**Visit note: crop-spraying contractor**

The customer sprays vineyards, rice and hillside plots with its own fleet, and its own workshop pays for every repair. It wants a battery-powered spraying quadcopter of the 55 litre class. With its sister companies it would support a build of 2,000 a year.

**Work**
- Carry 55 kg of liquid and fly 6 minutes with a full tank.
- Spray at least 14 litres a minute. The pilot must see how much liquid is left.
- Full thrust at least twice the loaded weight, for gusts on slopes.

**Battery (given)**
- The customer keeps its 18-cell packs: 66.6 V, 30 Ah, 13.5 kg, 316 x 126 x 310 mm, with downward contacts in a box on one broad side and notched guide grooves in the narrow sides.
- A pack is swapped from above without tools.

**Transport**
- It rides on a pickup. Packed, it may take 1,300 mm of length, 1,200 mm of width and 950 mm of height.
- One person readies it without tools. It must report any part that was left unlocked.
- At most 60 kg with battery and an empty tank, since two people lift it down.

**Conditions**
- Herbicide, liquid fertiliser, dust, 0 to 45 °C, and a hose-down every evening.
- The tank comes out without tools for rinsing.
- Landings are rough: allow for 2 g with a full tank, shared by the feet.

**Repairs**
- Blades and landing gear break most. Either must be changed in the field within half an hour, with hand tools.

**Cost**
- Build cost of about 6,000 dollars without the battery. The customer also judges us on the price of the parts that it breaks.

Processes and suppliers are open.

---

## What 55 kg of liquid asks of each rotor

My mass budget is 49.5 kg with battery. Adding up the pieces gives nearer 52 kg, so I size for 52 + 55 = 107 kg.

- Hover: 107 x 9.81 / 4 = 262 N per rotor.
- Full thrust: 590 N per rotor, or 2,360 N against 1,050 N of weight.
- Rough landing: 2 x 1,050 / 4 = 525 N per foot.

The pack holds 66.6 x 30 = 2.0 kWh. At a budget of 12.3 kW it is empty after 9.7 minutes, so six minutes leave a reserve.

## Large rotors that still fit a pickup

| Choice | Taken | Alternative | Why it loses |
|---|---|---|---|
| Rotor | 56 inch | 40 inch | Ideal hover power rises from 8.6 to 12.1 kW; in proportion the pack lasts 7 minutes, which leaves little reserve |
| Frame | slopes 13° to the tail | level | The folded arms would cross at one height and meet; setting one pair further out costs width |
| Arm tube | carbon, 50 x 2 | aluminium, same size | 0.57 kg against 0.33 kg each |
| Fold pin | 12 mm | 10 mm | 854 MPa at full thrust, too near yield |
| Blade | moulded nylon | carbon lay-up | 16,000 blades a year, and they break most; cost decides |

The hinge pins stand 506 mm apart across and 600 mm along. The open arms put the rotors 2,330 mm apart on the diagonal, with about 145 mm between the front and rear propeller circles.

The slope sets the front hinges at 625 mm and the rear ones at 487 mm. Front arms fold over the side beams and rear arms under them; half-way along, their axes pass about 200 mm apart. The pins lean 6° forward, so the open front arms droop and the rear arms rise. That brings the pods within about 40 mm of one height. Each pod is rolled 4.5° on its tube to level the motor across the arm, so that its thrust makes no yaw.

## The fold pin carries the whole arm

Full thrust bends the hinge by 590 x 0.78 = 460 N m. The fork's bushes are centred 80 mm apart, so each takes 460 / 0.080 = 5.75 kN. The root's bushes lie 14.4 mm further in, which bends the pin by 83 N m. On its 168 mm³ that is 493 MPa. Hardened 420 stainless, taken at 1,000 MPa yield, leaves a factor of two.

The root's bush presses its seat with 460 / 0.0512 = 9.0 kN over 14 x 12.3 mm, or 52 MPa. The tube sees 590 x 0.67 = 395 N m at the root's mouth: 114 MPa on 3,480 mm³.

## A latch that reports itself shut

A handle pulls the arm against a polyurethane pad through a stud, and goes 3 mm over centre. A sprung catch then snaps over it. A reed sensor in the tube reads a magnet in the handle, so it reports a latched arm and not merely an open one.

The pad is set to 700 N at about 42 mm from the pin, which gives 30 N m. That is twice the rotor's hover torque. Every rotor's reaction pulls its arm toward folding, 34 N m at the peak, and on the front arms the thrust, which leans from the pin's axis, adds about as much. There hover already needs about 14 + 262 x sin 4.5° x 0.78 = 30 N m, and the pad can go slack at full thrust; the stud then holds the arm, and the catch keeps the handle shut.

## Frame and legs

The frame is four 6061 box beams, bonded and screwed onto four cast corners. If all load hung at the crossbeam's middle, full thrust would bend it by 590 x 0.863 = 509 N m. With its screw holes that gives 63 MPa. A welded frame would need no spigots or screws, but welding softens 6061-T6 just where the bending passes from beam to beam.

Each skid is a single 28 x 2 tube. A landing bends the rear heel most, by 525 x 0.2 = 105 N m, or 106 MPa. The skids hang on bolted mounts, so a damaged one comes off without opening the frame.

With both front arms folded and the rear ones open, the aircraft tips back and can hit whoever folds it; the other way round and without its battery, its weight comes about over the front feet, and it can tip forward. Folding one side at a time relies on the crew's memory. Before release the rear feet must move back and the front ones forward until it stands safely both ways, with and without its battery; how far has to be worked out from the weighed parts, with the heels' stress and the skids' clearance from the folded spray discs.

## Does each drive have enough?

| Axis | Needed | Available |
|---|---|---|
| Rotor, hover | about 14 N m at 1,750 rpm, 2.6 kW | 15 N m, 2.7 kW continuous |
| Rotor, 590 N | about 33 to 34 N m | 34 N m peak |
| Controller | 45 A hover, 165 A peak | 70 A, 200 A |
| Spray disc, 7 l/min at 14,000 rpm | 0.117 x 0.038² x 1,466 = 0.25 N m for the liquid alone | 0.1 N m rated, 0.33 peak: missed |
| Pumps | 14 l/min together | 2 x 8 l/min |

The rotor torques are estimates. The motor drives the propeller directly, with no gearbox to maintain. Its upper 6002 bearing, held by a lip in the motor mount, carries the thrust: 590 N is a fifth of the bearing's static rating of about 2.85 kN.

A blade of about 0.32 kg, centred some 0.30 m out, pulls with 0.32 x 0.30 x 272² = 7.1 kN at 2,600 rpm. It turns on a steel bush, clamped by an M8 bolt between the hub and its top plate.

## Processes for 2,000 aircraft

| Pieces | Material | Process and what it asks |
|---|---|---|
| Corners, roots, mounts, handles, rotor caps, nozzle housings | A380 | die casting; draft, even walls, bores finished afterwards |
| Beams, crossbars | 6061-T6 | sawn stock; drilled |
| Skids | 6061-T6 | tube bending; radii of 80 and 110 mm |
| Fold pins, latch pins and studs, motor shafts | 420 stainless | turned and hardened |
| Hinge and blade bushes | 303 stainless | turned from bar |
| Blades and their spars | PA6-GF30 | moulded in two shots, so that the thick root packs |
| Guards, tees, clips, rails, nozzle stems | PA6-GF30 | injection moulding |
| Covers | PC-ABS | injection moulding, painted |
| Tank | HDPE | blow moulding, 4 mm wall |
| Tank cap, outlet; spray discs; latch catches | PP; PBT-GF30; acetal | injection moulding |
| Feet, clip liners, cable and tube seals | EPDM rubber | moulded or die-cut |
| Blade hub; hub plate | 7075-T6 | milled; laser-cut |
| Deck, pump and pod plates | 5052-H32 | laser-cut |

One corner casting, turned over, serves front and rear, so two dies make all four corners. Milling 8,000 forks a year from solid would work against the cost aim.

Bought: motors, controllers, carbon tubes, pumps, disc motors, load cells, flight controller, radar, camera, radio link, connectors, O-rings and screws.

## Leads and hoses through a folding joint

Motor leads run inside the tubes and pass the hinge between the root's cheeks. The rear tubes also carry a 10 mm spray hose, its slack laid in waves for the fold to draw on. Slit rubber seals let the leads out with their plugs on. Motor power uses 7 mm bullet plugs rated at 150 A; full thrust draws 165 A for seconds. That stays open until their maker's short-time rating covers it; otherwise they must be larger.

The tank stands on three weighing pads, which show the liquid left. Two self-sealing couplings and one cable free it, and it lifts straight out.

## Order of assembly and service

1. Bond and screw beams and corners.
2. Fit clips, rails and skids, then load cells and boards.
3. Bond the fork's bushes, build each arm with its motor, set it in the fork, close the pin and link the latch.
4. Hang the nozzles, lay the cables and close the covers.
5. Lower in the tank, close the pods, fit the propellers and drop in the battery.

For a blade, four M5 screws free the hub; then two M8 bolts, whose heads sit in its underside, free the top plate. A skid comes away with its mounts after eight M4 screws and the crossbar clamps.

## Check against the brief

| Target | Verdict |
|---|---|
| 55 kg, 55 litres | To be tested: hover takes about 14 of the motor's 15 N m; volume to be confirmed on the first tank |
| 6 minutes | 9.7 minutes by the power budget; to be tested |
| 14 l/min | Pumps rated at 16; to be tested through the nozzles. Disc motors: missed at full speed; they need more than 0.25 N m continuous, or a slower disc whose droplets still suit |
| Liquid shown | Met: three 50 kg load cells for 55 kg and the tank, linked to the pilot by radio |
| Thrust twice the weight | 2.25 by estimate; to be tested, since the pack must then give 4 x 165 = 660 A for seconds through a 300 A connector and hold over 2,600 / 45 = 58 V. First the customer must give the pack's fuse and its voltage at that current, and the maker the connector's short-time rating |
| Customer's pack, no tools | No tools: met, by rails, sprung detents and floating contacts. Fit: grooves, notches and contacts must be measured on a pack, since the brief doesn't size them |
| 1,300 x 1,200 x 950 packed | Met: about 1,125 x 1,040 x 855, blades included |
| Readied without tools, unlocked part reported | No tools: met. One person: open until the moved feet stop it tipping. Report: met for the arms' latch handles; missed for their safety catches, the battery's detents, the hose couplings and the tank cap, which have no sensor. Before release each of these nine locks must get one that reads it shut; their leads and the flight controller's inputs have to be worked out |
| 60 kg | Met: 49.5 kg budget, about 52 kg by sum |
| Chemicals, heat, hose-down | To be tested |
| Tank out without tools | Met: two couplings and one cable, all by hand |
| 2 g landing | To be tested in mounts and corners and on uneven ground; the skid's heel sees 106 MPa |
| Half-hour repairs | To be tested |
| 6,000 dollars | Not costed: the whole, and the blades and skids that break, need quotes before release; served by castings, two corner dies, moulded blades and stock beams |

Trade-offs, some still open:

- Hover with a full tank uses nearly all the motor's continuous rating, and full thrust all its peak. Torque and winding heat must be measured at 45 °C; if they pass the ratings, it needs a larger motor.
- The 4 mm tank wall and solid blades cost about 2.5 kg over budget.
- The blade relies on its two shots fusing; a spin test must prove that.
- The hinge bushes may bed in at their mouths under full thrust, so play must be measured on a rig.
- The folded rear hose bends to about 19 to 25 mm, tighter than the usual 30. Before release it needs a hose whose maker allows that bend, or a wider way past the hinge; its length is settled on the first aircraft.

The model doesn't have the changes due before release yet: it still shows the feet where the aircraft can tip, the nine locks without sensors, the disc motors that fall short and the rear hose with its tight bend.

design.py (build123d, millimetres) builds the pieces and their assembly, and ends with product, the parts list, where each made piece names the folder of its shop programs. Its other words: bodies: what moves as one, the first standing still; joins: how the copies of a body hold; joints: a tree, each at 0 in the pose drawn; stops: copies that meet at the end of a range; loops: pins that close a linkage; order: each copy with the way it comes from, and how far; show: about six seconds of the product at work; limbs: a latch, tab or flap that bends as part of its piece; carries: the load of its use; yearly: how many are made in a year; spec: the ratings, loads, sizes and flows of such a product; drives: what moves each axis; tools: tool points with their payload; balances: it walks, flies, swims or balances; harnesses: wires and cables with their ends, holds and runs, cut to length. Part 1 of 5:

FILE: design.py
"""Folding crop-spraying quadcopter, 55 litre class. The nose points to -Y and the aircraft's left is +X."""
import math
from functools import cache

from build123d import *


X, Y, Z = Vector(1, 0, 0), Vector(0, 1, 0), Vector(0, 0, 1)
SIDES = (1, -1)
DRAFT, RUBBER_GRIP = 1.5, 0.5
SHUT_OFF = 4  # the lean of an edge along which a mould's halves shut on each other
INSIDE_R, BRACKET_R, RIB_R = 1.25, 1.5, 0.8  # inside corners of shells, of the 3 mm brackets, and at the roots of low ribs
PITCH = {3: 0.5, 4: 0.7, 5: 0.8, 6: 1.0, 8: 1.25, 10: 1.5, 12: 1.0}  # ISO metric coarse, and M12 x 1 for hose fittings

# Frame
FRAME_Z, FRAME_SLOPE = 556, 13
BEAM_X, BEAM_W, BEAM_H, BEAM_WALL = 195, 30, 65, 4
CROSS_W, CROSS_HALF, CROSS_BACK = 25, 155, 7
NECK, SPIGOT, SPIGOT_PLAY, SPIGOT_FLANGE, SPIGOT_BOLTS = 55, 40, 0.15, 7.4, (11, 30)  # the play is the epoxy's bond line
CROSS_SPIGOT, CROSS_SPIGOT_BOLTS = 72, (42, 62)  # the screws stand where the spigot has passed most of its moment to the beam

# Arm fold: hinge pins, and the arm's heading from the cross axis
PIN_X, PIN_Y, PIN_LEAN = 253, 300, 6
PIN_RISE = PIN_Y * math.tan(math.radians(FRAME_SLOPE))
PIN_D, PIN_L, PIN_PLAY = 12, 94, 0.04  # the sleeve nut carries the arm's whole thrust moment, and its thread ends inside the fork's lower eye
PIN_HEAD, PIN_HEAD_H, PIN_WASHER = 16, 4, (6.4, 18, 1.6)  # head and washer reach over the bushes onto the fork's eyes
BUSH_D, BUSH_L, BUSH_PROUD, BUSH_CORE, RETAINER = 14, 14, 1.7, 12.8, 0.04  # the play for retaining compound comes off the bush
HEADING, FOLD = 37.5, 120.5  # folded, the spray discs stand just clear of the skids
FORK_H, FORK_GAP, FORK_R, FORK_MILLED, FORK_FACED, FORK_EYE, FORK_PLAY, FORK_DRAFT = 79, 66, 18, 22, 15, 29, 0.1, 0.8
SPACER_T, CHEEK_STEP, CHEEK_R, CHEEK_IN, CHEEK_WEB, LUG_Y, FORK_FLAT, LEAD_IN = 2, 13.5, 16, 18, 24, 65, -34, 0.6
BOSS_R, BOSS_FILLET = 14.5, 3  # the root's bosses round the hinge bushes
BOSS_POCKETS, BOSS_POCKET_D, BOSS_POCKET_L = [(x, s * y) for x, y in ((9, 9), (14, 4)) for s in SIDES], 4, 10  # pockets under the fork's eye core out the boss where it joins the back wall
ARM_L, ARM_OFFSET, POD_ROLL = 780, 15, 4.5  # so rolled, each motor is level across its arm and its thrust makes no yaw
TUBE_D, TUBE_WALL, TUBE_FROM, TUBE_L, TUBE_SEAL_T = 50, 2, 22, 696, 10
ROOT_BACK, ROOT_FRONT, ROOT_END, ROOT_W, ROOT_H, ROOT_D, GLUE = 14, 62, 110, 62, 64, 58, 0.1

# Latch, along and across the arm from the hinge pin; the stud lies OVER_CENTRE inside the handle's pivot
LATCH_S, LATCH_N, STOP_S, HANDLE_S, OVER_CENTRE = 12, 57, 14.4, 38, 3
LATCH_STRAIN, LATCH_FREE, LATCH_SWING = 0.3, 20, 188.8  # the stop pad gives at dead centre; the handle frees it, and follows it to the clip
STUD_L, STUD_TIP, STUD_AF, PIN_FLAT = 75, 6, 6, 3
LATCH_SET = 1  # the stud turns in or out by this much; it is set 0.2 past the end of the pins' play (700 N), and its screw locks it
STOP_PAD, STOP_PAD_T, STOP_SQUEEZE = (38, 46, -12, 12), 2, 0.1
LATCH_PIN_D, LONG_PIN, SHORT_PIN, DOWEL_D, DOWEL_L = 8, 23, 17, 5, 14
HANDLE_L, HANDLE_H, HANDLE_T, GRIP_T, SLOT_END, PAD_AT = 150, 38, 14, 4.5, 80, 103
CATCH_SCREW, CATCH_SEAT, CATCH_FOOT, CATCH_W, CATCH_T, CATCH_BARB, CATCH_PRESS = 105.5, 46, 2.5, 6.4, 2, 2, 8
MAGNET_D, MAGNET_L, SENSOR_D, SENSOR_L, SENSOR_SUNK = 4, 5, 6, 9, 0.3

# Pod, in heights above the tube's axis
BELL_D, BELL_Z, CAP_Z, BELL_TOP, RING_BORE, VENTS = 152, 47, 86, 98, 146, 16
STATOR_D, STATOR_Z, STATOR_H, STATOR_BORE, SLOTS, POLES, AIR_GAP = 138, 56, 25, 42, 36, 42, 0.6
SHAFT_D, SHAFT_END, SHAFT_HEAD, SHAFT_HEAD_H, SHAFT_FIT, SHAFT_PRESS, PILOT_PLAY = 15, 32, 20, 4, 0.005, 0.03, 0.06
BEARING_D, BEARING_SEAT, BEARING_W, BEARING_Z, BEARING_SPACER = 32, 32.02, 9, (36, 74), (16, 20)  # 6002-2RS C3: k5 on the shaft, G7 in the tower
TOWER_MOUTH, FACING = 32.6, 0.5
KEY_SCREWS = [(-112, 1), (-100, -1)]  # place and side: the screw that clocks a left or a right pod on its tube
CLIP_GROOVE, CLIP_WIDTH = 14.3, 1.1  # groove of a DIN 471 circlip 15 x 1
BORE_GROOVE, BORE_GROOVE_W, BORE_CLIP_T = 33.7, 1.3, 1.2  # groove of a DIN 472 circlip 32 x 1.2
SADDLE_R, SADDLE_FROM, CLAMP_GAP, EAR_H, ESC_Z, RIB_L = 30, -135, 0.5, 13, 32, 80.7
CLAMP_BOLTS = [(x, s * 33) for x in (-127, -92) for s in SIDES]
STATOR_BOLTS = [(30, 0), (0, 30), (-30, 0), (0, -30)]
NOZZLE_BOLTS, POD_PLATE_T = [(x, s * 13) for x in (-22, 22) for s in SIDES], 2
KEEL_Z, KEEL_SCREWS, KEEL_SCREW_Z, GUARD_SCREW_Z, GUARD_SEAT, GUARD_TAIL = -48, (62, -45, -100), -41, 34, 40, -117
GUARD_VENTS, GUARD_VENT_Z = (-18, -6, 6, 18, 32, 44, 56, 68), (-8, 4, 16)
GUARD_COLLAR, GUARD_RIM, GUARD_HEEL, GUARD_FILLET = -82, 1.2, 8, 1
GUARD_ROWS = [  # height, corner radius, half outline from the outer end to the tube
    (45, 60, [(81, 0), (80, 33), (33, 80), (-33, 80), (-66, 48)]),
    (26, 55, [(93, 0), (92, 40), (40, 88), (-36, 88), (-74, 51)]),
    (-18, 50, [(90, 0), (89, 38), (38, 84), (-34, 84), (-72, 48)]),
    (-33, 20, [(86, 0), (85, 22), (68, 37), (-30, 42), (-70, 36)]),
    (KEEL_Z, 15, [(80, 0), (79, 17), (65, 29), (-30, 33), (-70, 29)])]

# Propeller, 56 x 20 inches
HUB_L, HUB_W, HUB_T, PLATE_T, BLADE_AT, BLADE_ROOT, BLADE_T, WASHER_D, WASHER_T, BOLT_SINK = 136, 38, 12, 8, 48, 38, 15, 36, 1, 8
HUB_BOLTS = [(x, s * 10) for x in (-18, 18) for s in SIDES]
# The propeller's 20 inch pitch is that of the blade's face, its underside
BLADE_ROWS = [  # from the bolt: place, leading edge, trailing edge, pitch angle, thickness, drop
    (6, 16.5, -16.5, 0, 14, 0), (28, 18, -21, 4, 15, 0), (55, 23, -39, 13, 13, 0), (90, 30, -60, 18, 10.5, 0), (135, 31, -63, 19, 9.5, 0),
    (190, 29, -60, 18, 8.5, 0), (250, 27, -56, 16.5, 8, 0), (310, 25, -52, 14.5, 7.5, 0), (370, 23.5, -48, 13, 7, 0.5), (430, 22, -43, 11.5, 6.5, 1.5),
    (490, 19.5, -38, 10.5, 6, 3), (545, 17, -33, 9.5, 5.5, 5), (590, 14, -28, 9, 4.5, 7), (625, 10, -23, 8.5, 3.5, 10), (648, 3, -20, 8.5, 3, 15), (663, -7, -19, 8.5, 2, 23)]
CAMBER, SHANK_L, BLADE_HEEL, BLADE_BUSH, BLADE_PLAY, BLADE_END_PLAY = 0.03, 90, 18.3, 14, 0.15, 0.4
FRICTION_RING, RING_GROOVE, RING_GROOVE_DEPTH = (22.4, 3.55), (22, 32), 2.5  # O-ring of 80 Shore A: it presses washers and blade against the hub plate
SHANK_RISE = 4  # the foil stands above its root, so that its pull bends the shank against its lift
SPAR_L, SPAR_ROOT_T, SPAR_SHARE, SPAR_COVER = 570, 5.4, 1 / 3, 3.5  # the spar is the middle third of the foil's thickness
SPAR_GATE, GATE_SCAR = 3, 0.5  # the clipped gate stands this proud at most
SPAR_CHORD, SPAR_LEAVES = 0.4, 5.5  # it reaches this share of the chord, and on while the foil is thicker than this
SPAR_PIPS, PIP_W, PIP_POINT, PIP_SHORT = [(90, 0.15), (90, 0.5), (190, 0.4), (250, 0.15), (310, 0.3), (430, 0.15), (430, 0.38), (545, 0.25)], 3, 0.3, 0.15  # station and share of the chord
BLADE_EDGE, BLADE_FOLD = 0.9, (-118, 126)  # a blade folds back until it meets the bell, and forward to the hub plate

# Nozzle, in the pod's heights
STEM_R, STEM_END, HOUSING_R, HOUSING_TOP, HOUSING_END, PORT_Z, CHANNEL_X = 18, -232, 24, -203, -271, -244, 18.4
HOSE_D, WAY_D, PORT_X, ELBOW_X, ELBOW_H, VALVE_X, VALVE_Z, VALVE_ENDS, GUIDE_END = 10, 7, 29, 38, 16, 25, -112, (-12, 18), -170
CUP_DRAIN, CUP_DRAIN_D = (-12, 12), 4  # the drain lies on the low side of the motor's cup, over the disc's mouth
DISC_R, DISC_TOP, DISC_END, DISC_SHAFT, DISC_MOTOR_D, DISC_MOTOR_H, DISC_MOTOR_BOLT = 46, -275, -292, 6, 27, 45, 9.5
DISH_RIM, SHROUD_RIM, SHROUD_LIP = (38, DISC_END + 4), DISC_TOP - 11, DISC_TOP - 4

# Landing gear, left side
SKID_D, SKID_WALL, LEG_SPLAY, LEG_RAKE, KNEE_WAY, KNEE_Z, SKID_Z, ARCH_Z = 28, 2, 10.5, (-19, 21), (3, 4), 352, 22, 141
ARCH = [(279, -222, SKID_Z), (250, -120, ARCH_Z), (238, 88, ARCH_Z), (250, 186, SKID_Z)]
HEEL_R, ARCH_R = 110, 80
FOOT_Y, FOOT_L = (-291, 249), 48
TEE_Z, TEE_L, TEE_REACH, TEE_BOLT, TEE_SEAT, BAR_D, BAR_WALL, BAR_SHORT = (345, 301), 64, 60, 52, 13.3, 22, 1.5, 43
TEE_SCREWS, TEE_GAP = [(27, 19), (20, -20)], 0.3
SOCKET_L, SOCKET_R, SOCKET_STOP, FLANGE_W, FLANGE_T, FLANGE_SHIFT = 44, 18.5, 10, 60, 5, (23, -5)
SOCKET_SCREWS = [(1, -19), (1, -36), (-1, -28)]

# Parking clips: place along the aircraft of the front arm's and the rear arm's
PARK_Y, PARK_T, PARK_EAR, PARK_RIB, LINER_R, LINER_LIP = (-80, 108), 18, 18, 2.2, 29, 20

# Covers. A facet is a point on it, the heading of its outward normal from +X, and that normal's rise
WALL, NOSE_Z, TAIL_Z = 2.5, 678, 541
LONG_POST, SHORT_POST, PAN_POST, TAIL_SCREW = 70, 50, 40, (50, 444)
TAIL_FLOOR = FRAME_Z - PIN_RISE - CROSS_BACK * math.sin(math.radians(PIN_LEAN)) - BEAM_H / 2 - PAN_POST - WALL
NOSE = [((0, -487, NOSE_Z), -90, 23), ((0, -487, NOSE_Z), -90, -24), ((0, -478, 700), -90, 66), ((0, -400, 735), -90, 79),
        ((84, -487, NOSE_Z), -51, 44), ((84, -487, NOSE_Z), -51, -4), ((186, -404, NOSE_Z), -31, 50), ((186, -404, NOSE_Z), -31, -2),
        ((212, -362, NOSE_Z), 0, 53), ((212, -362, NOSE_Z), 0, -4), ((153, -388, 544), -26, -58), ((0, -160, 0), 90, 0)]
CHIN, CHIN_SLOPE = (0, -454, 604), 6
NOSE_ARCH = [(CHIN, 90, 90 - CHIN_SLOPE), ((92, -454, 604), 24, 54)]
NOSE_SCOOP = [((0, -458, 615), 90, 64), ((36, -458, 615), 12, 25)]
NOSE_TROUGH = [((0, -440, 717), 90, -82), ((50, -440, 717), -3, -35)]
LAMP_WALL, LAMP_LEAN = (163, -382, 620), 4
NOSE_RECESS = [((81, -487, NOSE_Z), 157, 3), ((112, -415, NOSE_Z), 131, 3), (LAMP_WALL, 90, LAMP_LEAN), ((177, -386, NOSE_Z), 50, 2), ((177, -405, 673), 73, 56)]
NOSE_BACKS = [[((0, -283, 590), -90, -3)], [((60, -283, 590), -114, -3)], [((190, -368, 620), -90, -3), ((190, -368, 620), 180, -3), ((0, 0, 574), 0, -90)]]
NOSE_TANK_WAY = [[((0, -243, 765), -90, SHUT_OFF), ((120, -243, 765), -46, SHUT_OFF)], [((0, -172, NOSE_Z), -90, SHUT_OFF)]]
TURRET, TURRET_TOP, TURRET_D = (168, -262), 769, 30
TAIL = [((212, 236, TAIL_Z), -90, 5), ((212, 345, TAIL_Z), 0, 4), ((212, 345, TAIL_Z), 0, -12), ((212, 345, TAIL_Z), 23, 22), ((212, 345, TAIL_Z), 23, -9),
        ((172, 440, TAIL_Z), 80, 25), ((172, 440, TAIL_Z), 80, -14), ((0, 458, TAIL_Z), 90, 25), ((0, 458, TAIL_Z), 90, -14),
        ((0, 240, 605), 90, 85), ((0, 350, 595), 90, 67), ((208, 250, 601), 32, 58), ((0, 0, TAIL_FLOOR), 0, -90), ((0, 370, TAIL_FLOOR), 90, -55)]
TAIL_BAYS = [[((0, 279, TAIL_Z), 90, -1.5), ((162, 260, TAIL_Z), 0, -2)], [((0, 340, TAIL_Z), 90, -3), ((58, 300, TAIL_Z), 0, -3)]]
TAIL_FRONT = ((0, 281, TAIL_FLOOR), -90, -2)
TAIL_OPENINGS = [[((0, 306, 451), 90, -SHUT_OFF), ((0, 0, 451), 0, -90)], [((147, 368, TAIL_FLOOR), 180, -SHUT_OFF), ((147, 368, TAIL_FLOOR), 90, -SHUT_OFF)]]

# Tank
TANK_WALL, TANK_R, TANK_X, TANK_FRONT, TANK_BACK, SHOULDER_Z, SHOULDER_RISE, BELLY, BELLY_SLOPE = 4, (38, 8), 174, -206, 146, 604, 18, (0, 0, 238), 9
TANK_LOWER = [((TANK_X, 0, 0), 0, 0), ((0, TANK_FRONT, 0), -88, 0), ((0, TANK_BACK - 4, 0), 88, 0), ((0, -200, 745), 88, 78),
              ((0, 68, 249), 88, -33), ((0, -190, 268), -88, -42), ((TANK_X, -170, 0), -45, 0), ((TANK_X, 106, 0), 45, 0),
              ((0, TANK_FRONT, 440), -88, -5), ((TANK_X, -170, 440), -45, -7), ((TANK_X, -140, 280), -45, -40), ((TANK_X, 0, 284), 4, -42)]
TANK_UPPER = [((204, 0, 0), 0, 0), ((0, -238, 0), -88, 0), ((0, TANK_BACK, 0), 88, 0), ((0, 0, 778), 0, 88),
              ((204, -146, 0), -45, 0), ((204, 100, 0), 45, 0), ((204, 0, 715), 0, 45), ((0, TANK_BACK, 700), 88, 40)]
PANELS = [[(-140, 494), (-54, 494), (-54, 560), (-140, 578)], [(-34, 494), (84, 494), (84, 530), (-34, 556)],
          [(-122, 304), (-54, 308), (-54, 474), (-140, 474)], [(-34, 312), (20, 320), (84, 410), (84, 474), (-34, 474)]]
PANEL_DEPTH, TANK_FILLET, CROWN = 4, 2, 2
LAND_X = 60  # the floor is flat this far to each side, where the bosses are welded on
FILLER, FILLER_LEAN, FILLER_D, FILLER_LEAD, CAP_D, CAP_H, GASKET_T = (0, -136, 818), 11, 181, 24, 200, 18, 3
GASKET_D, GASKET_SQUEEZE, GASKET_STRETCH, LUG_FLOOR = (FILLER_D - 17, FILLER_D), 0.8, 1, -10
CAP_ROOF = GASKET_T - GASKET_SQUEEZE
CAP_TOP = CAP_ROOF + 3
SUMP_Y, SUMP_H, SUMP_D, SUMP_R, SUMP_BOLT, SUMP_BOLT_Y, OUTLET_H = -80, 28, 56, 8, 43, 12, 22
OUTLET_SEAL, GLAND_DEPTH, GLAND_Z = (55, 3.55), 2.8, 21  # O-ring round the sump, squeezed by a fifth
SEAT_DEPTH, SEAT_FLARE, SEAT_R, PAD_W, PAD_L = 8, 5, 2, 16, 45
VENT_D, VENT_SKIRT, AIR_HOLES, AIR_HOLE_D, AIR_HOLE_R = 6, 23, 6, 3, 8
PLATE_DROP, PUMP_PLATE_T, PUMP_DROP, BOSS_D, BOSS_FLANGE = 6, 3, 46, 12, 20
TANK_BOSSES = [(s * x, y) for x, y in ((11, -20), (45, 46)) for s in SIDES]
OUTLET_BOSSES = [(s * SUMP_BOLT, SUMP_Y + s * SUMP_BOLT_Y) for s in SIDES]
PUMP_BOLTS = [(s * x, 0) for s in SIDES for x in (42, 84)]
METER_BOLTS = [(s * 10, 112) for s in SIDES]

# Battery and electrics
BATTERY_W, BATTERY_Y, BATTERY_T, BATTERY_Z, BATTERY_TOP = 316, 214, 126, 312, 622
RAIL_W, RAIL_H, RAIL_T, RAIL_BOLT, SOCKET_H, SOCKET_BOLT, SOCKET_GAP = 50, 66, 34, 16, 30, 46, 1.5
RAIL_LEAD, RAIL_PLAY, DETENT_W, DETENT_L, DETENT_H = (6, 20), 1, 24, 35, 3
SOCKET_PLAN, SOCKET_SEAL_W, SOCKET_SEAL_T = (-40, 40, -9, 38), 4.5, 3
CONTACTS, CONTACT_T, CONTACT_L = range(-28, 29, 8), 2, 14  # the socket's blades
POWER_AT, POWER_PITCH, POWER_HOLE, POWER_L, POWER_Z = (44, 12), 11.5, 5, 20, 8  # the motors' sockets on the rear board
CELL_L, CELL_H, CELL_BOLT, CELL_AT, PAD_H = 73, 12, 7, 129, 7
BOARD_T, BOARD_LIFT, BOARD_BOLTS = 2, 6, [(s * 58, z) for s in SIDES for z in (-26.5, 26.5)]
FRONT_BOARD, REAR_BOARD = (130, -31, 31), (130, -55, 31)  # width, lower and upper edge from the crossbeam's middle
DECK_T, DECK_POST, DECK_REACH, CLINCH_HOLE, CONTROLLER_BOLTS = 2, 36, 112, 4.2, [(s * 44, -58) for s in SIDES]
TAIL_POST, CHIN_BOLT, SEAL_X, SEAL_OUT, SEAL_T = 76, 34, 132, 14.5, 6
SEAL_WAYS = [(-12, 12), (12, 12)]  # height and bore for the arm's leads and for the transfer cable
GROMMET, LINK_HOLE, GROMMET_D = (-110, 352), (54, 70), 16  # where cables pass the tail pan and the chin
AERIAL_Y, AERIAL_L, HOSE_CLIP_Y, CAMERA_Y, CAMERA_DROP, BRACKET_L = -200, 138, 195, 88, 36, 44
HOSE_CLIP_EYE, HOSE_CLIP_T = (13, 6.2), 2.4  # nylon P-clip 10 mm

# ---- Places that follow from the sizes ----
ARMS = [(-1, -1), (1, -1), (1, 1), (-1, 1)]  # side and end of motors 1 to 4
ROTOR_POSE = [80, 86, 106, 96]
BLADE_POSE = [(0, 0), (-10, 7), (0, 0), (22, -22)]
BEAM_HALF = math.hypot(PIN_Y, PIN_RISE) - NECK
CORNER_X = BEAM_X + BEAM_W / 2 - PIN_X
CORNER_END = CROSS_HALF - PIN_X
LINK_L = STUD_L + 2 * PIN_FLAT + LATCH_SET
CRANK = LATCH_S + LINK_L - HANDLE_S
FRAME = Pos(0, 0, FRAME_Z) * Rot(-FRAME_SLOPE, 0, 0)
BEAMS = [FRAME * Pos(s * BEAM_X, 0, 0) for s in SIDES]
HINGES = [Pos(s * PIN_X, e * PIN_Y, FRAME_Z - e * PIN_RISE) * Rot(PIN_LEAN, 0, 0) for s, e in ARMS]
CORNERS = [at * Rot(90 - 90 * e, 0, 0) for at, (s, e) in zip(HINGES, ARMS)]
HEADS = [at * Rot(0, 0, e * (90 - s * (90 - HEADING))) for at, (s, e) in zip(HINGES, ARMS)]
ROOTS = [at * Rot(90 - 90 * s * e, 0, 0) for at, (s, e) in zip(HEADS, ARMS)]  # +Y is the latch's side
PODS = [at * Pos(ARM_L, s * e * ARM_OFFSET, 0) * Rot(-s * POD_ROLL, 0, 0) for at, (s, e) in zip(HEADS, ARMS)]
ROTORS = [at * Rot(0, 0, a) for at, a in zip(PODS, ROTOR_POSE)]
BLADE_Z = BELL_TOP + HUB_T + BLADE_END_PLAY + WASHER_T + BLADE_T / 2
BLADES = [[at * Rot(0, 0, 180 * i) * Pos(BLADE_AT, 0, BLADE_Z) * Rot(0, 0, a) for i, a in enumerate(pose)] for at, pose in zip(ROTORS, BLADE_POSE)]
NOZZLES = PODS[2:]
CROSSES = [Pos(0, *tuple((CORNERS[k] * Pos(0, -CROSS_BACK, 0)).position)[1:]) for k in (1, 2)]
IN_BEAM = Rot(-FRAME_SLOPE - PIN_LEAN, 0, 0)  # the side beam, as a corner sees it
IN_CROSS = Pos(0, -CROSS_BACK, 0) * Rot(-PIN_LEAN, 0, 0)
BOARDS = [at * Plane((0, e * (CROSS_W / 2 + BOARD_LIFT), 0), x_dir=X * -e, z_dir=Y * e).location for at, e in zip(CROSSES, (-1, 1))]
DECK = CROSSES[0] * Pos(0, 0, BEAM_H / 2)
SOCKET = CROSSES[1] * Pos(0, 0, BEAM_H / 2)
CEILING = Pos(CHIN) * Rot(-CHIN_SLOPE, 0, 0)
LINK_H = 34
CAMERA_BRACKET = CEILING * Pos(0, CAMERA_Y, -LINK_H)
CAMERA = Pos((CAMERA_BRACKET * Pos(0, 0, -30)).position)
LAMPS = [Plane((s * LAMP_WALL[0], *LAMP_WALL[1:]), x_dir=X, z_dir=-Y).location * Rot(LAMP_LEAN, 0, 0) for s in SIDES]
NECK_AT = Pos(FILLER) * Rot(FILLER_LEAN, 0, 0)
UNDER_TANK = Pos(BELLY) * Rot(BELLY_SLOPE, 0, 0)
SUMP = UNDER_TANK * Pos(0, SUMP_Y, -SUMP_H)
RAILS = [Plane((s * (BEAM_X - BEAM_W / 2), BATTERY_Y, FRAME_Z - BATTERY_Y * PIN_RISE / PIN_Y), x_dir=Y * -s, z_dir=X * -s).location for s in SIDES]


# ---- Features ----
def spot(at, x=0, y=0, z=0):
    return (at * Pos(x, y, z)).position


def way(at, direction=Z):
    return spot(at, *direction) - at.position


def anticlockwise(points):
    return points[::1 if sum(a[0] * b[1] - a[1] * b[0] for a, b in zip(points, points[1:] + points[:1])) > 0 else -1]


def outline(points, r=0, plane=Plane.XY):
    """A face through (u, v) or (u, v, corner radius); r rounds the other corners."""
    face = Face(Wire.make_polygon([p[:2] for p in anticlockwise(points)]))
    for p in points:
        if radius := p[2] if len(p) > 2 else r:
            face = face.fillet_2d(radius, [face.vertices().sort_by_distance(p[:2])[0]])
    return plane * face


def oblong(u0, u1, v0, v1):
    return [(u0, v0), (u1, v0), (u1, v1), (u0, v1)]


def centred(u, v):
    return oblong(-u / 2, u / 2, -v / 2, v / 2)


def twin(points):
    """A half outline and its mirror image about the first axis."""
    return points + [(p[0], -p[1], *p[2:]) for p in points[::-1]]


def inset(points, by):
    """An anticlockwise outline, moved in."""
    moved = []
    for a, b, c in zip(points[-1:] + points, points, points[1:] + points[:1]):
        m, n = (Z.cross(Vector(q[:2]) - Vector(p[:2])).normalized() for p, q in ((a, b), (b, c)))
        moved.append(tuple(Vector(b[:2]) + (m + n) * (by / (1 + m.dot(n))))[:2])
    return moved


def prism(points, low, high, plane=Plane.XY, r=0):
    return Solid.extrude(outline(points, r, plane.offset(low)), plane.z_dir * (high - low))


def block(x0, x1, y0, y1, z0, z1, r=0):
    return prism(oblong(x0, x1, y0, y1), z0, z1, r=r)


def drafted(points, *heights, plane=Plane.XY, r=0, draft=DRAFT):
    """An outline drawn out of its plane to one height or to two, narrowing by the draft."""
    points, wires = anticlockwise(points), []
    turns = [(Vector(b[:2]) - Vector(a[:2])).cross(Vector(c[:2]) - Vector(b[:2])).Z for a, b, c in zip(points[-1:] + points, points, points[1:] + points[:1])]
    for h in sorted((0, *heights)):
        by = abs(h) * math.tan(math.radians(draft))
        radii = [(radius := p[2] if len(p) > 2 else r) and max(radius - by * math.copysign(1, turn), 0.2) for p, turn in zip(points, turns)]
        wires.append(outline([(*p, c) for p, c in zip(inset(points, by), radii)], plane=plane.offset(h)).outer_wire())
    return Solid.make_loft(wires, ruled=True)


def post(at, d, length, along=Z, draft=0):
    plane = Plane(at, z_dir=along)
    return Solid.make_cone(d / 2, d / 2 - length * math.tan(math.radians(draft)), length, plane) if draft else Solid.make_cylinder(d / 2, length, plane)


def well(at, d, length, r, along=Z, draft=0):
    """The room for a screw's head, its floor rounded into the wall."""
    room = post(at, d, length, along, draft)
    return room.fillet(r, room.edges().sort_by(Axis(at, along))[:1])


def turned(profile):
    """A body of revolution about Z through (radius, height)."""
    return Solid.revolve(outline(profile, plane=Plane.XZ), 360, Axis.Z)


def ring(bore, d, low, high):
    return turned(oblong(bore / 2, d / 2, low, high))


def lead_in(at, out, d):
    """The chamfer at a bore's mouth."""
    return post(Vector(at) + out, d + 2 * LEAD_IN + 2, 3, -out, 45)


def hexagon(flats):
    return [(flats / math.sqrt(3) * math.cos(k * math.pi / 3), flats / math.sqrt(3) * math.sin(k * math.pi / 3)) for k in range(6)]


def around(shape, count, start=0):
    return [Rot(0, 0, start + 360 * k / count) * shape for k in range(count)]


def both(shape, plane=Plane.YZ):
    return [shape, shape.mirror(plane)]


def faceted(facets, wall=0, mirrored=True):
    """The convex body behind these facets and their mirror images, less a wall."""
    body = block(-400, 400, -700, 700, 100, 1000)
    for at, heading, rise in facets:
        normal = way(Rot(0, 0, heading) * Rot(0, -rise, 0), X)
        for s in SIDES if mirrored and abs(normal.X) > 1e-6 else (1,):
            body = body.split(Plane((s * at[0], *at[1:]), z_dir=(s * normal.X, normal.Y, normal.Z)).offset(-wall), Keep.BOTTOM)
    return body


def hole(at, along, d, depth, **more):
    """A drilled hole. tap: the length of its thread; ream: it is reamed; blind: it ends in the drill's point."""
    return dict(at=Vector(at), along=Vector(along), d=d, depth=depth, **more)


def drilled(holes):
    """What drills, taps and reamers take away."""
    cuts = []
    for h in holes:
        r = (h["d"] - PITCH[h["d"]] if "tap" in h else h["d"]) / 2
        thread = [(h["d"] / 2, h["tap"]), (r, h["tap"]), (r, h["depth"])] if h.get("tap", h["depth"]) < h["depth"] else [(h["d"] / 2, h["depth"])]
        cuts.append(Plane(h["at"], z_dir=h["along"]) * turned([(0, -1), (h["d"] / 2, -1), *thread, (0, h["depth"] + 0.6 * r * h.get("blind", 0))]))
    return cuts


def seat(at, along):
    """The place of a screw whose head bears at this point and whose shank points along."""
    return Plane(at, z_dir=-Vector(along)).location


def cut(*shapes):
    add(list(shapes), mode=Mode.SUBTRACT)


def inside_corners(part, turn=55):
    """The hollow edges at which two faces turn by more than this angle."""
    sides = {}
    for face in part.faces():
        for edge in face.edges():
            sides.setdefault(edge, []).append(face.normal_at(edge @ 0.5))
    return ShapeList(e for e, n in sides.items() if n[0].get_angle(n[-1]) > turn and n[0].cross(n[-1]).dot(e % 0.5) < 0)


def other_hand(part, plane=Plane.YZ):
    with BuildPart() as p:
        add(part.mirror(plane))
    return p.part


# ---- Landing gear ----
def leg_way(splay, rake):
    return way(Rot(rake, 0, 0) * Rot(0, -splay, 0), -Z)


def at_height(point, direction, z):
    return point + direction * ((z - point.Z) / direction.Z)


def handed(v, side):
    return Vector(side * v.X, v.Y, v.Z)


LEG_TOPS = [spot(CORNERS[1], -77, -5, FORK_H / 2), spot(CORNERS[2], -66, 11, -FORK_H / 2)]
TOP_WAYS = [leg_way(LEG_SPLAY, LEG_RAKE[0]), leg_way(*KNEE_WAY)]
LEGS = [(LEG_TOPS[0], TOP_WAYS[0]), (at_height(LEG_TOPS[1], TOP_WAYS[1], KNEE_Z), leg_way(LEG_SPLAY, LEG_RAKE[1]))]
SKID_POINTS = [LEG_TOPS[0] + TOP_WAYS[0] * SOCKET_STOP, at_height(*LEGS[0], SKID_Z), *map(Vector, ARCH),
               at_height(*LEGS[1], SKID_Z), LEGS[1][0], LEG_TOPS[1] + TOP_WAYS[1] * SOCKET_STOP]
SKID_RADII = [HEEL_R, ARCH_R, ARCH_R, ARCH_R, ARCH_R, HEEL_R, ARCH_R]
MOUNT_TILTS = [w.get_angle(-way(HINGES[0])) for w in TOP_WAYS]
MOUNTS = [[Plane(handed(top, s), x_dir=handed(-w, s).cross(way(HINGES[0])), z_dir=handed(-w, s)).location for s in SIDES] for top, w in zip(LEG_TOPS, TOP_WAYS)]
FLANGES = [Rot(tilt, 0, 0) * Pos(0, -shift, 0) for tilt, shift in zip(MOUNT_TILTS, FLANGE_SHIFT)]
FLANGE_BOLTS = [(s * 24, y) for s in SIDES for y in (-7, 7)]
TEE_AT = [at_height(*leg, z) for leg, z in zip(LEGS, TEE_Z)]
TEES = [Plane(handed(at, s), x_dir=X * -s, z_dir=(X * -s).cross(handed(-leg[1], s))).location for at, leg in zip(TEE_AT, LEGS) for s in SIDES]
BAR_L = [2 * (at.X - BAR_SHORT) for at in TEE_AT]
FEET = [Plane(handed(a + (b - a) * ((y - a.Y) / (b.Y - a.Y)), s), x_dir=Z, z_dir=handed(b - a, s)).location
        for s in SIDES for y, (a, b) in zip(FOOT_Y, (SKID_POINTS[1:3], SKID_POINTS[5:7]))]


def skid_holes(side):
    return [hole(spot(m[side < 0], s * SKID_D / 2, 0, z), way(m[side < 0], X * -s), 4.5, SKID_WALL + 3) for m in MOUNTS for s, z in SOCKET_SCREWS]


def skid(side):
    points = [handed(p, side) for p in SKID_POINTS]
    with BuildPart() as p:
        with BuildLine() as path:
            last = points[0]
            for a, b, c, r in zip(points, points[1:], points[2:], SKID_RADII):
                into, out = (b - a).normalized(), (c - b).normalized()
                reach = r * math.tan(math.radians(into.get_angle(out) / 2))
                Line(last, b - into * reach)
                last = b + out * reach
                TangentArc(b - into * reach, last, tangent=into)
            Line(last, points[-1])
        with BuildSketch(Plane(points[0], z_dir=points[1] - points[0])):
            Circle(SKID_D / 2)
            Circle(SKID_D / 2 - SKID_WALL, mode=Mode.SUBTRACT)
        sweep(path=path.wire())
        cut(*drilled(skid_holes(side)))
    return p.part


def make_skid_left():
    return skid(1)


def make_skid_right():
    return skid(-1)


def skid_mount_holes(end):
    return ([hole(spot(FLANGES[end], x, y), way(FLANGES[end], -Z), 4.5, FLANGE_T + 1) for x, y in FLANGE_BOLTS]
            + [hole((s * (SOCKET_R + 1), 0, z), X * -s, 4, 9, tap=9) for s, z in SOCKET_SCREWS])


def skid_mount_casting(end):
    top, sheer = Plane(FLANGES[end]), FLANGE_T / math.cos(math.radians(MOUNT_TILTS[end]))
    plan = oblong(-FLANGE_W / 2, FLANGE_W / 2, min(-14, FLANGE_SHIFT[end] - 22), 22 + FLANGE_SHIFT[end])
    with BuildPart() as p:
        add(post((0, 0, -SOCKET_L), 2 * SOCKET_R - 2, SOCKET_L + 12, draft=-1))
        add(drafted(centred(2 * SOCKET_R + 3, 11), -SOCKET_L - 12, plane=Plane.XY.offset(12), r=1.5, draft=1))
        split(bisect_by=top.offset(-1), keep=Keep.BOTTOM)
        loft([outline(plan, 12, top), Pos(0, 0, -sheer) * outline(inset(plan, 0.07), 11.93, top)], ruled=True)
        cut(post((0, 0, -SOCKET_L), SKID_D - 0.6, SOCKET_L - SOCKET_STOP, draft=1), post((0, 0, -SOCKET_STOP - 1), SKID_D - 3, 25, draft=2))
    return p.part


def skid_mount(end):
    """The tube stands on the socket's floor; three screws pin its wall."""
    with BuildPart() as p:
        add(skid_mount_casting(end))
        cut(post((0, 0, -SOCKET_L), SKID_D + GLUE, SOCKET_L - SOCKET_STOP), *drilled(skid_mount_holes(end)))
    return p.part


def make_front_skid_mount():
    return skid_mount(0)


def make_rear_skid_mount():
    return skid_mount(1)


def crossbar_holes(end):
    return [hole((x, 0, BAR_D / 2), -Z, 4.5, BAR_D + 1) for x in (TEE_BOLT - BAR_SHORT, BAR_L[end] - TEE_BOLT + BAR_SHORT)]


def crossbar(end):
    with BuildPart() as p:
        with BuildSketch(Plane.YZ):
            Circle(BAR_D / 2)
            Circle(BAR_D / 2 - BAR_WALL, mode=Mode.SUBTRACT)
        extrude(amount=BAR_L[end])
        cut(*drilled(crossbar_holes(end)))
    return p.part


def make_front_crossbar():
    return crossbar(0)


def make_rear_crossbar():
    return crossbar(1)


def tee_half(nut):
    """Half a clamp round leg and crossbar; the halves stand 0.6 apart, so that the screws squeeze the tubes."""
    leg = Rot(0, 0, -LEG_SPLAY)
    up = way(leg, Y)
    with BuildPart() as p:
        add(post(up * -TEE_L, SKID_D + 7, 2 * TEE_L, up) & leg * drafted(centred(60, TEE_L), 20))
        add(post((0, 0, 0), BAR_D + 7, 2 * TEE_REACH, X) & drafted(centred(2 * TEE_REACH, 60), 20))
        add(drafted([(8, -30), (22, -28, 5), (46, -11), (46, 11), (28, 27, 5), (18, 27)], 3.5))
        add([post((x, y, 0), 8, 8, draft=DRAFT) for x, y in TEE_SCREWS] + [post((TEE_BOLT, 0, 8), 12.5, 8, draft=DRAFT)])
        split(bisect_by=Plane.XY.offset(TEE_GAP))
        cut(post(up * -TEE_L, SKID_D, 2 * TEE_L, up), post((0, 0, 0), BAR_D, 2 * TEE_REACH, X), post((TEE_BOLT, 0, 0), 4.4, 20))
        cut(*[post((x, y, 0), 2.4 if nut else 3.2, 9) for x, y in TEE_SCREWS])
        cut(Pos(TEE_BOLT, 0, 0) * (prism(hexagon(7.2), TEE_SEAT, 20) if nut else post((0, 0, TEE_SEAT), 7.6, 5)))
    return p.part


def make_tee_screw_half():
    return tee_half(False)


def make_tee_nut_half():
    return other_hand(tee_half(True), Plane.XY)


def make_foot():
    r, ribs = SKID_D / 2 - RUBBER_GRIP, [(SKID_Z - 4 * low, z + dz) for z in (-14, 0, 14) for low, dz in ((1, -4.5), (0, -3.3), (0, 3.3), (1, 4.5))]
    end = [(SKID_Z - 4, FOOT_L / 2 - 1), (SKID_Z - 5, FOOT_L / 2), (r, FOOT_L / 2)]
    with BuildPart() as p:
        add(turned([*ribs, *twin(end)]))
    return p.part


# ---- Frame ----
def parked(end):
    """Where the folded left arm's axis passes its clip."""
    folded = ROOTS[1 + end] * Rot(0, 0, -FOLD)
    start, along = spot(folded, 0, ARM_OFFSET), way(folded, X)
    return start + along * ((PARK_Y[end] - start.Y) / along.Y)


def clip_foot(end):
    """The point half-way up the side beam's outer face that lies under or over the parked arm, along the hinge pins."""
    jaw, up, normal = parked(end), way(HINGES[0]), way(FRAME)
    foot = jaw - up * ((jaw - FRAME.position).dot(normal) / up.dot(normal))
    return Vector(BEAM_X + BEAM_W / 2, foot.Y, foot.Z)


CLIPS = [[Plane(handed(clip_foot(end), s), x_dir=X * s, z_dir=(X * s).cross(way(HINGES[0]) * (1 - 2 * end))).location for s in SIDES] for end in (0, 1)]
JAWS = [spot(CLIPS[end][0].inverse(), *parked(end)) for end in (0, 1)]
CLIP_BOLTS = [(-14, s * PARK_EAR) for s in SIDES]
CELLS = [at * Pos(0, CELL_AT, BEAM_H / 2) * Rot(0, 0, 180) for at in BEAMS] + [DECK]
BEAM_BOLTS = [(0, e * (BEAM_HALF - y), s * BEAM_H / 2) for e in SIDES for y in SPIGOT_BOLTS for s in SIDES]
CROSS_BOLTS = [(e * (CROSS_HALF - x), 0, s * BEAM_H / 2) for e in SIDES for x in CROSS_SPIGOT_BOLTS for s in SIDES]


def wall_hole(at, along, d=4):
    return hole(at, along, d, BEAM_WALL + 3, **({"tap": BEAM_WALL + 3} if d in PITCH else {}))

def side_beam_holes(side):
    k, low = side < 0, -BEAM_H / 2
    own = BEAMS[k].inverse()
    return ([wall_hole(at, Z * -math.copysign(1, at[2]), 6.4) for at in BEAM_BOLTS]
            + [wall_hole(spot(own * clips[k], 0, y, z), X * -side) for clips in CLIPS for y, z in CLIP_BOLTS]
            + [wall_hole(spot(own * RAILS[k], 0, s * RAIL_BOLT), X * side) for s in SIDES]
            + [wall_hole((s * CELL_BOLT, CELL_AT, -low), -Z) for s in SIDES]
            + [wall_hole((0, y, low), Z) for y in (AERIAL_Y, HOSE_CLIP_Y)])


def side_beam(side):
    with BuildPart() as p:
        with BuildSketch(Plane.XZ):
            RectangleRounded(BEAM_W, BEAM_H, 2)
            Rectangle(BEAM_W - 2 * BEAM_WALL, BEAM_H - 2 * BEAM_WALL, mode=Mode.SUBTRACT)
        extrude(amount=BEAM_HALF, both=True)
        cut(*drilled(side_beam_holes(side)))
    return p.part


def make_side_beam_left():
    return side_beam(1)


def make_side_beam_right():
    return side_beam(-1)


def crossbeam_holes(end):
    e, top = 2 * end - 1, BEAM_H / 2
    above, below = ((CELL_BOLT, DECK_POST), CHIN_BOLT) if end == 0 else ((SOCKET_BOLT, TAIL_POST), TAIL_POST)
    return ([wall_hole(at, Z * -math.copysign(1, at[2]), 6.4) for at in CROSS_BOLTS]
            + [wall_hole((x, e * CROSS_W / 2, z), Y * -e, 3) for x, z in BOARD_BOLTS]
            + [wall_hole((s * x, 0, top), -Z) for x in above for s in SIDES] + [wall_hole((s * below, 0, -top), Z) for s in SIDES])


def crossbeam(end):
    with BuildPart() as p:
        with BuildSketch(Plane.YZ):
            RectangleRounded(CROSS_W, BEAM_H, 2)
            Rectangle(CROSS_W - 2 * BEAM_WALL, BEAM_H - 2 * BEAM_WALL, mode=Mode.SUBTRACT)
        extrude(amount=CROSS_HALF, both=True)
        cut(*drilled(crossbeam_holes(end)))
    return p.part


def make_front_crossbeam():
    return crossbeam(0)


def make_rear_crossbeam():
    return crossbeam(1)


SPIGOT_H = BEAM_H / 2 - BEAM_WALL - SPIGOT_PLAY
SPIGOT_X = CORNER_X - BEAM_WALL - SPIGOT_PLAY
OPEN_ARM = Rot(0, 0, HEADING)
CAST_GAP = FORK_GAP / 2 - 1.2
CHANNEL_SIDE = Plane(spot(IN_CROSS, CORNER_END, CROSS_W / 2 - 1), z_dir=way(IN_CROSS * Rot(0, 0, SHUT_OFF), Y))  # the die shuts along the channel's open side
WEB_HOLE, WEB_HOLE_D, WEB_T = IN_CROSS * Plane((CORNER_X - 19, -8.7, 9), x_dir=X, z_dir=-Y).location, 18, 4.5  # for the transfer cable


def side_view(at, points):
    return [tuple(spot(at, 0, y, z))[1:] for y, z in points]


def corner_holes(side=1):
    flanges = [(CORNERS[1 + end].inverse() * MOUNTS[end][0] * FLANGES[end]) for end in (0, 1)]
    holes = [hole(WEB_HOLE.position, way(WEB_HOLE), WEB_HOLE_D, WEB_T + 1.6), hole((0, 0, PIN_L / 2), -Z, BUSH_D, PIN_L + 2, ream=True),
             hole(spot(OPEN_ARM, LATCH_S, LATCH_N, LONG_PIN / 2 + 1), -Z, LATCH_PIN_D, LONG_PIN + 3, ream=True)]
    holes += [hole(spot(at, x, y), way(at), 4, 10.5, tap=10.5) for at in flanges for x, y in FLANGE_BOLTS]
    for beam, bolts in ((BEAMS[0], BEAM_BOLTS), (CROSSES[1], CROSS_BOLTS)):
        own = CORNERS[2].inverse() * beam
        holes += [hole(spot(own, x, y, math.copysign(SPIGOT_H, z)), way(own, Z * -math.copysign(1, z)), 6, 16, tap=16) for x, y, z in bolts[:4]]
    return [{**h, "at": handed(h["at"], side), "along": handed(h["along"], side)} for h in holes]


def corner_pocket():
    """The outer die reaches in between the plates and thins the crossbeam's channel to a web."""
    lean = CAST_GAP * math.tan(math.radians(PIN_LEAN))
    return drafted([(-16 - lean, -CAST_GAP), (16, -CAST_GAP), (16, CAST_GAP), (lean - 16, CAST_GAP)], CORNER_END + 4 - CORNER_X, plane=Plane.YZ.offset(CORNER_X), draft=0.6)


def bush_cores(top):
    """The die's pins that core the seats of the hinge bushes from above and below."""
    return both(post((0, 0, top), BUSH_CORE + 0.6, BUSH_L + 4, -Z, 2), Plane.XY)


def fork_cores():
    """The same pins for the fork; they flare in the stock that is faced off."""
    r, face, tip = BUSH_CORE / 2, PIN_L / 2, PIN_L / 2 - BUSH_L - 2
    return both(turned([(0, tip), (r - 0.3, tip), (r + 0.2, face + 0.1), (r + 1.2, face + 2), (0, face + 2)]), Plane.XY)


def fork_eye():
    """The boss round the hinge pin on a fork plate, and the ribs that spread its load."""
    base, high = Plane.XY.offset(FORK_H / 2 - 1), (PIN_L - FORK_H) / 2 + 1 + FACING
    rib = drafted(oblong(10, 31, -2, 2), high - FACING - 0.5, plane=base, draft=3).split(Plane((FORK_R + 2, 0, PIN_L / 2 + FACING), z_dir=(0.7, 0, 1)), Keep.BOTTOM)
    return post(base.origin, FORK_EYE, high, draft=3).fuse(*[Rot(0, 0, a) * rib for a in (112, 205)])


@cache
def corner_casting():
    """The rear left corner; turned over, it is the front left one. The die parts at the side beam's outer face."""
    parting, slope, top = Plane.YZ.offset(CORNER_X), math.tan(math.radians(FORK_DRAFT)), FORK_H / 2
    from_above = lambda points: [(*tuple(spot(OPEN_ARM, s, n))[:2], r) for s, n, r in points]
    stop = lambda n: STOP_S - STOP_PAD_T + STOP_SQUEEZE + n * math.tan(math.radians(1))
    with BuildPart() as p:
        # fork plates, their gussets, the post between them and the latch lug, whose face is the arm's stop
        add(plates := prism([(CORNER_END, -19, 2), (CORNER_X, FORK_FLAT), (CORNER_X + 1, -23.5, 8), (-FORK_MILLED, -22.5, 20), (FORK_R + 2, -20, FORK_R), (FORK_R - 1, 13, FORK_R), (-14, 38, 5), (CORNER_X, 46), (CORNER_END, 42, 8)], -top, top))
        cut(prism(twin([(CORNER_X - 80, CAST_GAP + 80 * slope), (CORNER_X, CAST_GAP), (CORNER_X + 80, CAST_GAP + 80 * slope)]), -60, 60, Plane.XZ))
        add(both(fork_eye(), Plane.XY))
        cut(*fork_cores())
        gusset = prism([(CORNER_X - 1, CAST_GAP + 1), (-FORK_MILLED, CAST_GAP + 1), (CORNER_X - 1, CAST_GAP - 16)], 0, 40, Plane.XZ)
        add(both(gusset & plates & drafted(oblong(-30, -21.3, 0, top), 25, -2, plane=parting), Plane.XY))
        add(drafted(oblong(34, 40, -top + 3, top - 3), 19, -8, plane=parting))
        lug = [(CORNER_X - 4, 36), (-25, 36), *from_above([(stop(39), 39, 0), (stop(47), 47, 0), (21, 50, 3), (21, 64, 7)]), (CORNER_X, LUG_Y), (CORNER_X - 4, LUG_Y - 0.2)]
        add(prism(lug, -20, 20) & drafted(oblong(0, 90, -12, 12), 50, -10, plane=parting))
        cut(drafted(oblong(20, 90, -4.6, 4.6), CORNER_X + 3, plane=Plane.YZ, draft=1))
        # channel and spigot for the crossbeam
        channel = IN_CROSS * drafted(oblong(-CROSS_W / 2, CROSS_W, -BEAM_H / 2 - 3, BEAM_H / 2 + 3), CORNER_END - CORNER_X, plane=parting, draft=1)
        add(channel.split(CHANNEL_SIDE, Keep.BOTTOM))
        half, hollow, inner = CROSS_W / 2 - BEAM_WALL - SPIGOT_PLAY, SPIGOT_H - SPIGOT_FLANGE + 0.5, CORNER_X - BEAM_W + BEAM_WALL + SPIGOT_PLAY
        add(IN_CROSS * prism(twin([(CORNER_END - CROSS_SPIGOT, half - 0.75), (CORNER_END, half)]), -SPIGOT_H, SPIGOT_H))
        cut(IN_CROSS * drafted(oblong(3.6 - half, 16, -hollow, hollow), CROSS_SPIGOT + 4, plane=Plane.YZ.offset(CORNER_END - CROSS_SPIGOT), r=1, draft=0.6), corner_pocket())
        # neck and spigot for the side beam, hollow for the transfer cable
        neck = [(FORK_FLAT, top), *side_view(IN_BEAM, [(-NECK, BEAM_H / 2), (-NECK, -SPIGOT_H)]), (FORK_FLAT, -top), (-21.5, -top), (-13.5, top)]
        add(prism(neck, -BEAM_W, 0, parting))
        add(IN_BEAM * prism([(SPIGOT_X, 1 - NECK), (SPIGOT_X, -NECK - SPIGOT), (inner, 1 - NECK - SPIGOT), (inner, 1 - NECK)], -SPIGOT_H, SPIGOT_H))
        room = [(-16.7, 31.5), (-36, 31.5), *side_view(IN_BEAM, [(-NECK, hollow), (-110, hollow), (-110, -hollow), (-NECK - 4, -hollow), (6 - NECK, -hollow - 5)]), (-31, -31.5), (-23.3, -31.5)]
        cut(drafted(room, BEAM_W - 6, plane=parting.offset(-BEAM_W - 1), r=1, draft=1))
        cut(drafted(inset([*room[:2], *room[-2:]], 0.6), 4.2, plane=parting.offset(-8), r=1, draft=2))
    return p.part


@cache
def make_corner_left():
    with BuildPart() as p:
        add(corner_casting())
        cut(*both(block(-FORK_MILLED, 30, -40, 60, 19, FORK_GAP / 2), Plane.XY))
        # the fork is milled to the sleeve nut's length, so that the screw tightens on the nut and not on the hinge
        cut(*both(block(-FORK_FACED, 30, -40, 60, PIN_L / 2, FORK_H), Plane.XY), *drilled(corner_holes()))
    return p.part


def make_corner_right():
    return other_hand(make_corner_left())


def parking_clip(end):
    """A jaw that opens outward, on a ribbed bracket with two ears."""
    x, y, t = JAWS[end].X, JAWS[end].Y, PARK_T / 2
    jaw = lambda r, reach: [(x + reach, y - r), (x + reach, y + r), (x - r, y + r, r - 0.2), (x - r, y - r, r - 0.2)]
    back = lambda half: drafted(jaw(LINER_R + 4.4, LINER_LIP), half, -half, draft=1)
    bracket = lambda foot: [(foot, -26), (13, -26), (22, y - 54), (x + 10, y - 22), (x - 14, y + 19), (foot, y - 28 + 0.7 * foot)]
    with BuildPart() as p:
        add(drafted(bracket(-2), t, -t, r=2, draft=1))
        add(drafted(oblong(-1, 4, -22, -6), PARK_EAR + 8, -PARK_EAR - 8, draft=0.6))
        split(bisect_by=Plane.YZ)
        fillet(inside_corners(p.part), BRACKET_R)
        add(back(t))
        pocket = drafted(inset(bracket(1.2), 3), -0.5 - t, plane=Plane.XY.offset(t + 2))
        for cell in pocket.cut(back(PARK_T), Pos(x, y, 0) * Rot(0, 0, 211) * drafted(oblong(-20, 120, -PARK_RIB / 2, PARK_RIB / 2), PARK_T)).solids():
            cut(*both(cell.fillet(INSIDE_R, cell.edges().filter_by_position(Axis.Z, 0, t - 1)), Plane.XY))
        cut(*both(drafted(jaw(LINER_R + 0.2, 40), -10, plane=Plane.XY.offset(10), draft=0.8), Plane.XY))
        cut(*[post((-1, v, w), 4.4, 8, X) for v, w in CLIP_BOLTS])
    return p.part


def make_front_arm_clip():
    return parking_clip(0)


def make_rear_arm_clip():
    return parking_clip(1)


def make_clip_liner():
    """Its lips close 6 mm inside the tube's width and hold the parked arm."""
    t, lip = PARK_T / 2 - 1, TUBE_D / 2 - 3
    with BuildPart() as p:
        add([post((0, 0, -t), 2 * LINER_R, 2 * t), block(0, LINER_LIP, -LINER_R, LINER_R, -t, t)])
        Hole(TUBE_D / 2)
        cut(prism(twin([(0, lip), (13, lip), (33, lip + 11)]), -t, t))
    return p.part


DETENT_ROOT = -RAIL_H / 2 - 1 - BRACKET_R  # the tongue bends beyond its fillet
DETENT_Y = DETENT_ROOT - DETENT_L


def detent_strip():
    """The room of the rail's tongue, and of the core that rises under it."""
    return drafted(oblong(-DETENT_W / 2 - 2.4, DETENT_W / 2 + 2.4, DETENT_Y - 12, 4 - RAIL_H / 2), RAIL_T + DETENT_H + 1, draft=SHUT_OFF)


def make_battery_rail():
    """A guide that runs in the groove of the battery's side and carries it; its sprung tongue snaps into a notch there and holds the battery down"""
    plan = [(-RAIL_W / 2, -RAIL_H / 2), (RAIL_W / 2, -RAIL_H / 2), (RAIL_W / 2, RAIL_H / 2 - 16), (RAIL_W / 2 - 8, RAIL_H / 2), (8 - RAIL_W / 2, RAIL_H / 2), (-RAIL_W / 2, RAIL_H / 2 - 16)]
    ramp = Plane((0, RAIL_H / 2, RAIL_T - RAIL_LEAD[0]), z_dir=(0, *RAIL_LEAD))
    root, tip, under = 2 - RAIL_H / 2, RAIL_T + DETENT_H, RAIL_T - 3
    tongue = [(-RAIL_H / 2 - 0.6, under, BRACKET_R), (-RAIL_H / 2 - 0.1, 0), (root, 0), (root, RAIL_T), (DETENT_Y + 9, RAIL_T), (DETENT_Y + 1, tip), (DETENT_Y - 1, tip),
              (DETENT_Y - 1 - DETENT_H, RAIL_T), (DETENT_Y - 1.2 - DETENT_H, under)]
    with BuildPart() as p:
        add(drafted(plan, RAIL_T, r=6, draft=1))
        room = drafted(inset(plan, 3), under, r=3, draft=1).split(ramp.offset(-3), Keep.BOTTOM)
        cut(room.fillet(BRACKET_R, room.edges().filter_by_position(Axis.Z, RAIL_T / 2, RAIL_T)))
        add([post((0, s * RAIL_BOLT, 0), 14, RAIL_T - 1, draft=-1) for s in SIDES])
        fillet(inside_corners(p.part), BRACKET_R)
        for s in SIDES:
            cut(well((0, s * RAIL_BOLT, 3), 9, RAIL_T, 0.8, draft=-1), post((0, s * RAIL_BOLT, 0), 4.4, 4))
        split(bisect_by=ramp, keep=Keep.BOTTOM)
        add(prism(tongue, -RAIL_W, RAIL_W, Plane.YZ) & detent_strip())
    return p.part


SEAL_OUTLINE = oblong(0, SEAL_OUT + 15, -27, 27)
SEAL_SLITS = [[(x, y + v) for x, v in twin([(SEAL_OUT + 15, -1), (SEAL_OUT + 5, -0.2)])] for y, d in SEAL_WAYS]


def make_cable_seal():
    """Closes round the arm's leads and the transfer cable where they enter a bay; they go in and out by the slits, plugs and all"""
    with BuildPart() as p:
        add(prism(SEAL_OUTLINE, -SEAL_T / 2, SEAL_T / 2, r=4))
        cut(*[prism(slit, -SEAL_T, SEAL_T) for slit in SEAL_SLITS])
        cut(*[post((SEAL_OUT, y, -4), d, 8) for y, d in SEAL_WAYS])
    return p.part


# ---- Arm and latch ----
HANDLE_N = LATCH_N + OVER_CENTRE
TUBE_SCREW, CHEEK_OUT, TUBE_SIDE = 56, FORK_GAP / 2 - SPACER_T - FORK_PLAY, ARM_OFFSET + TUBE_D / 2
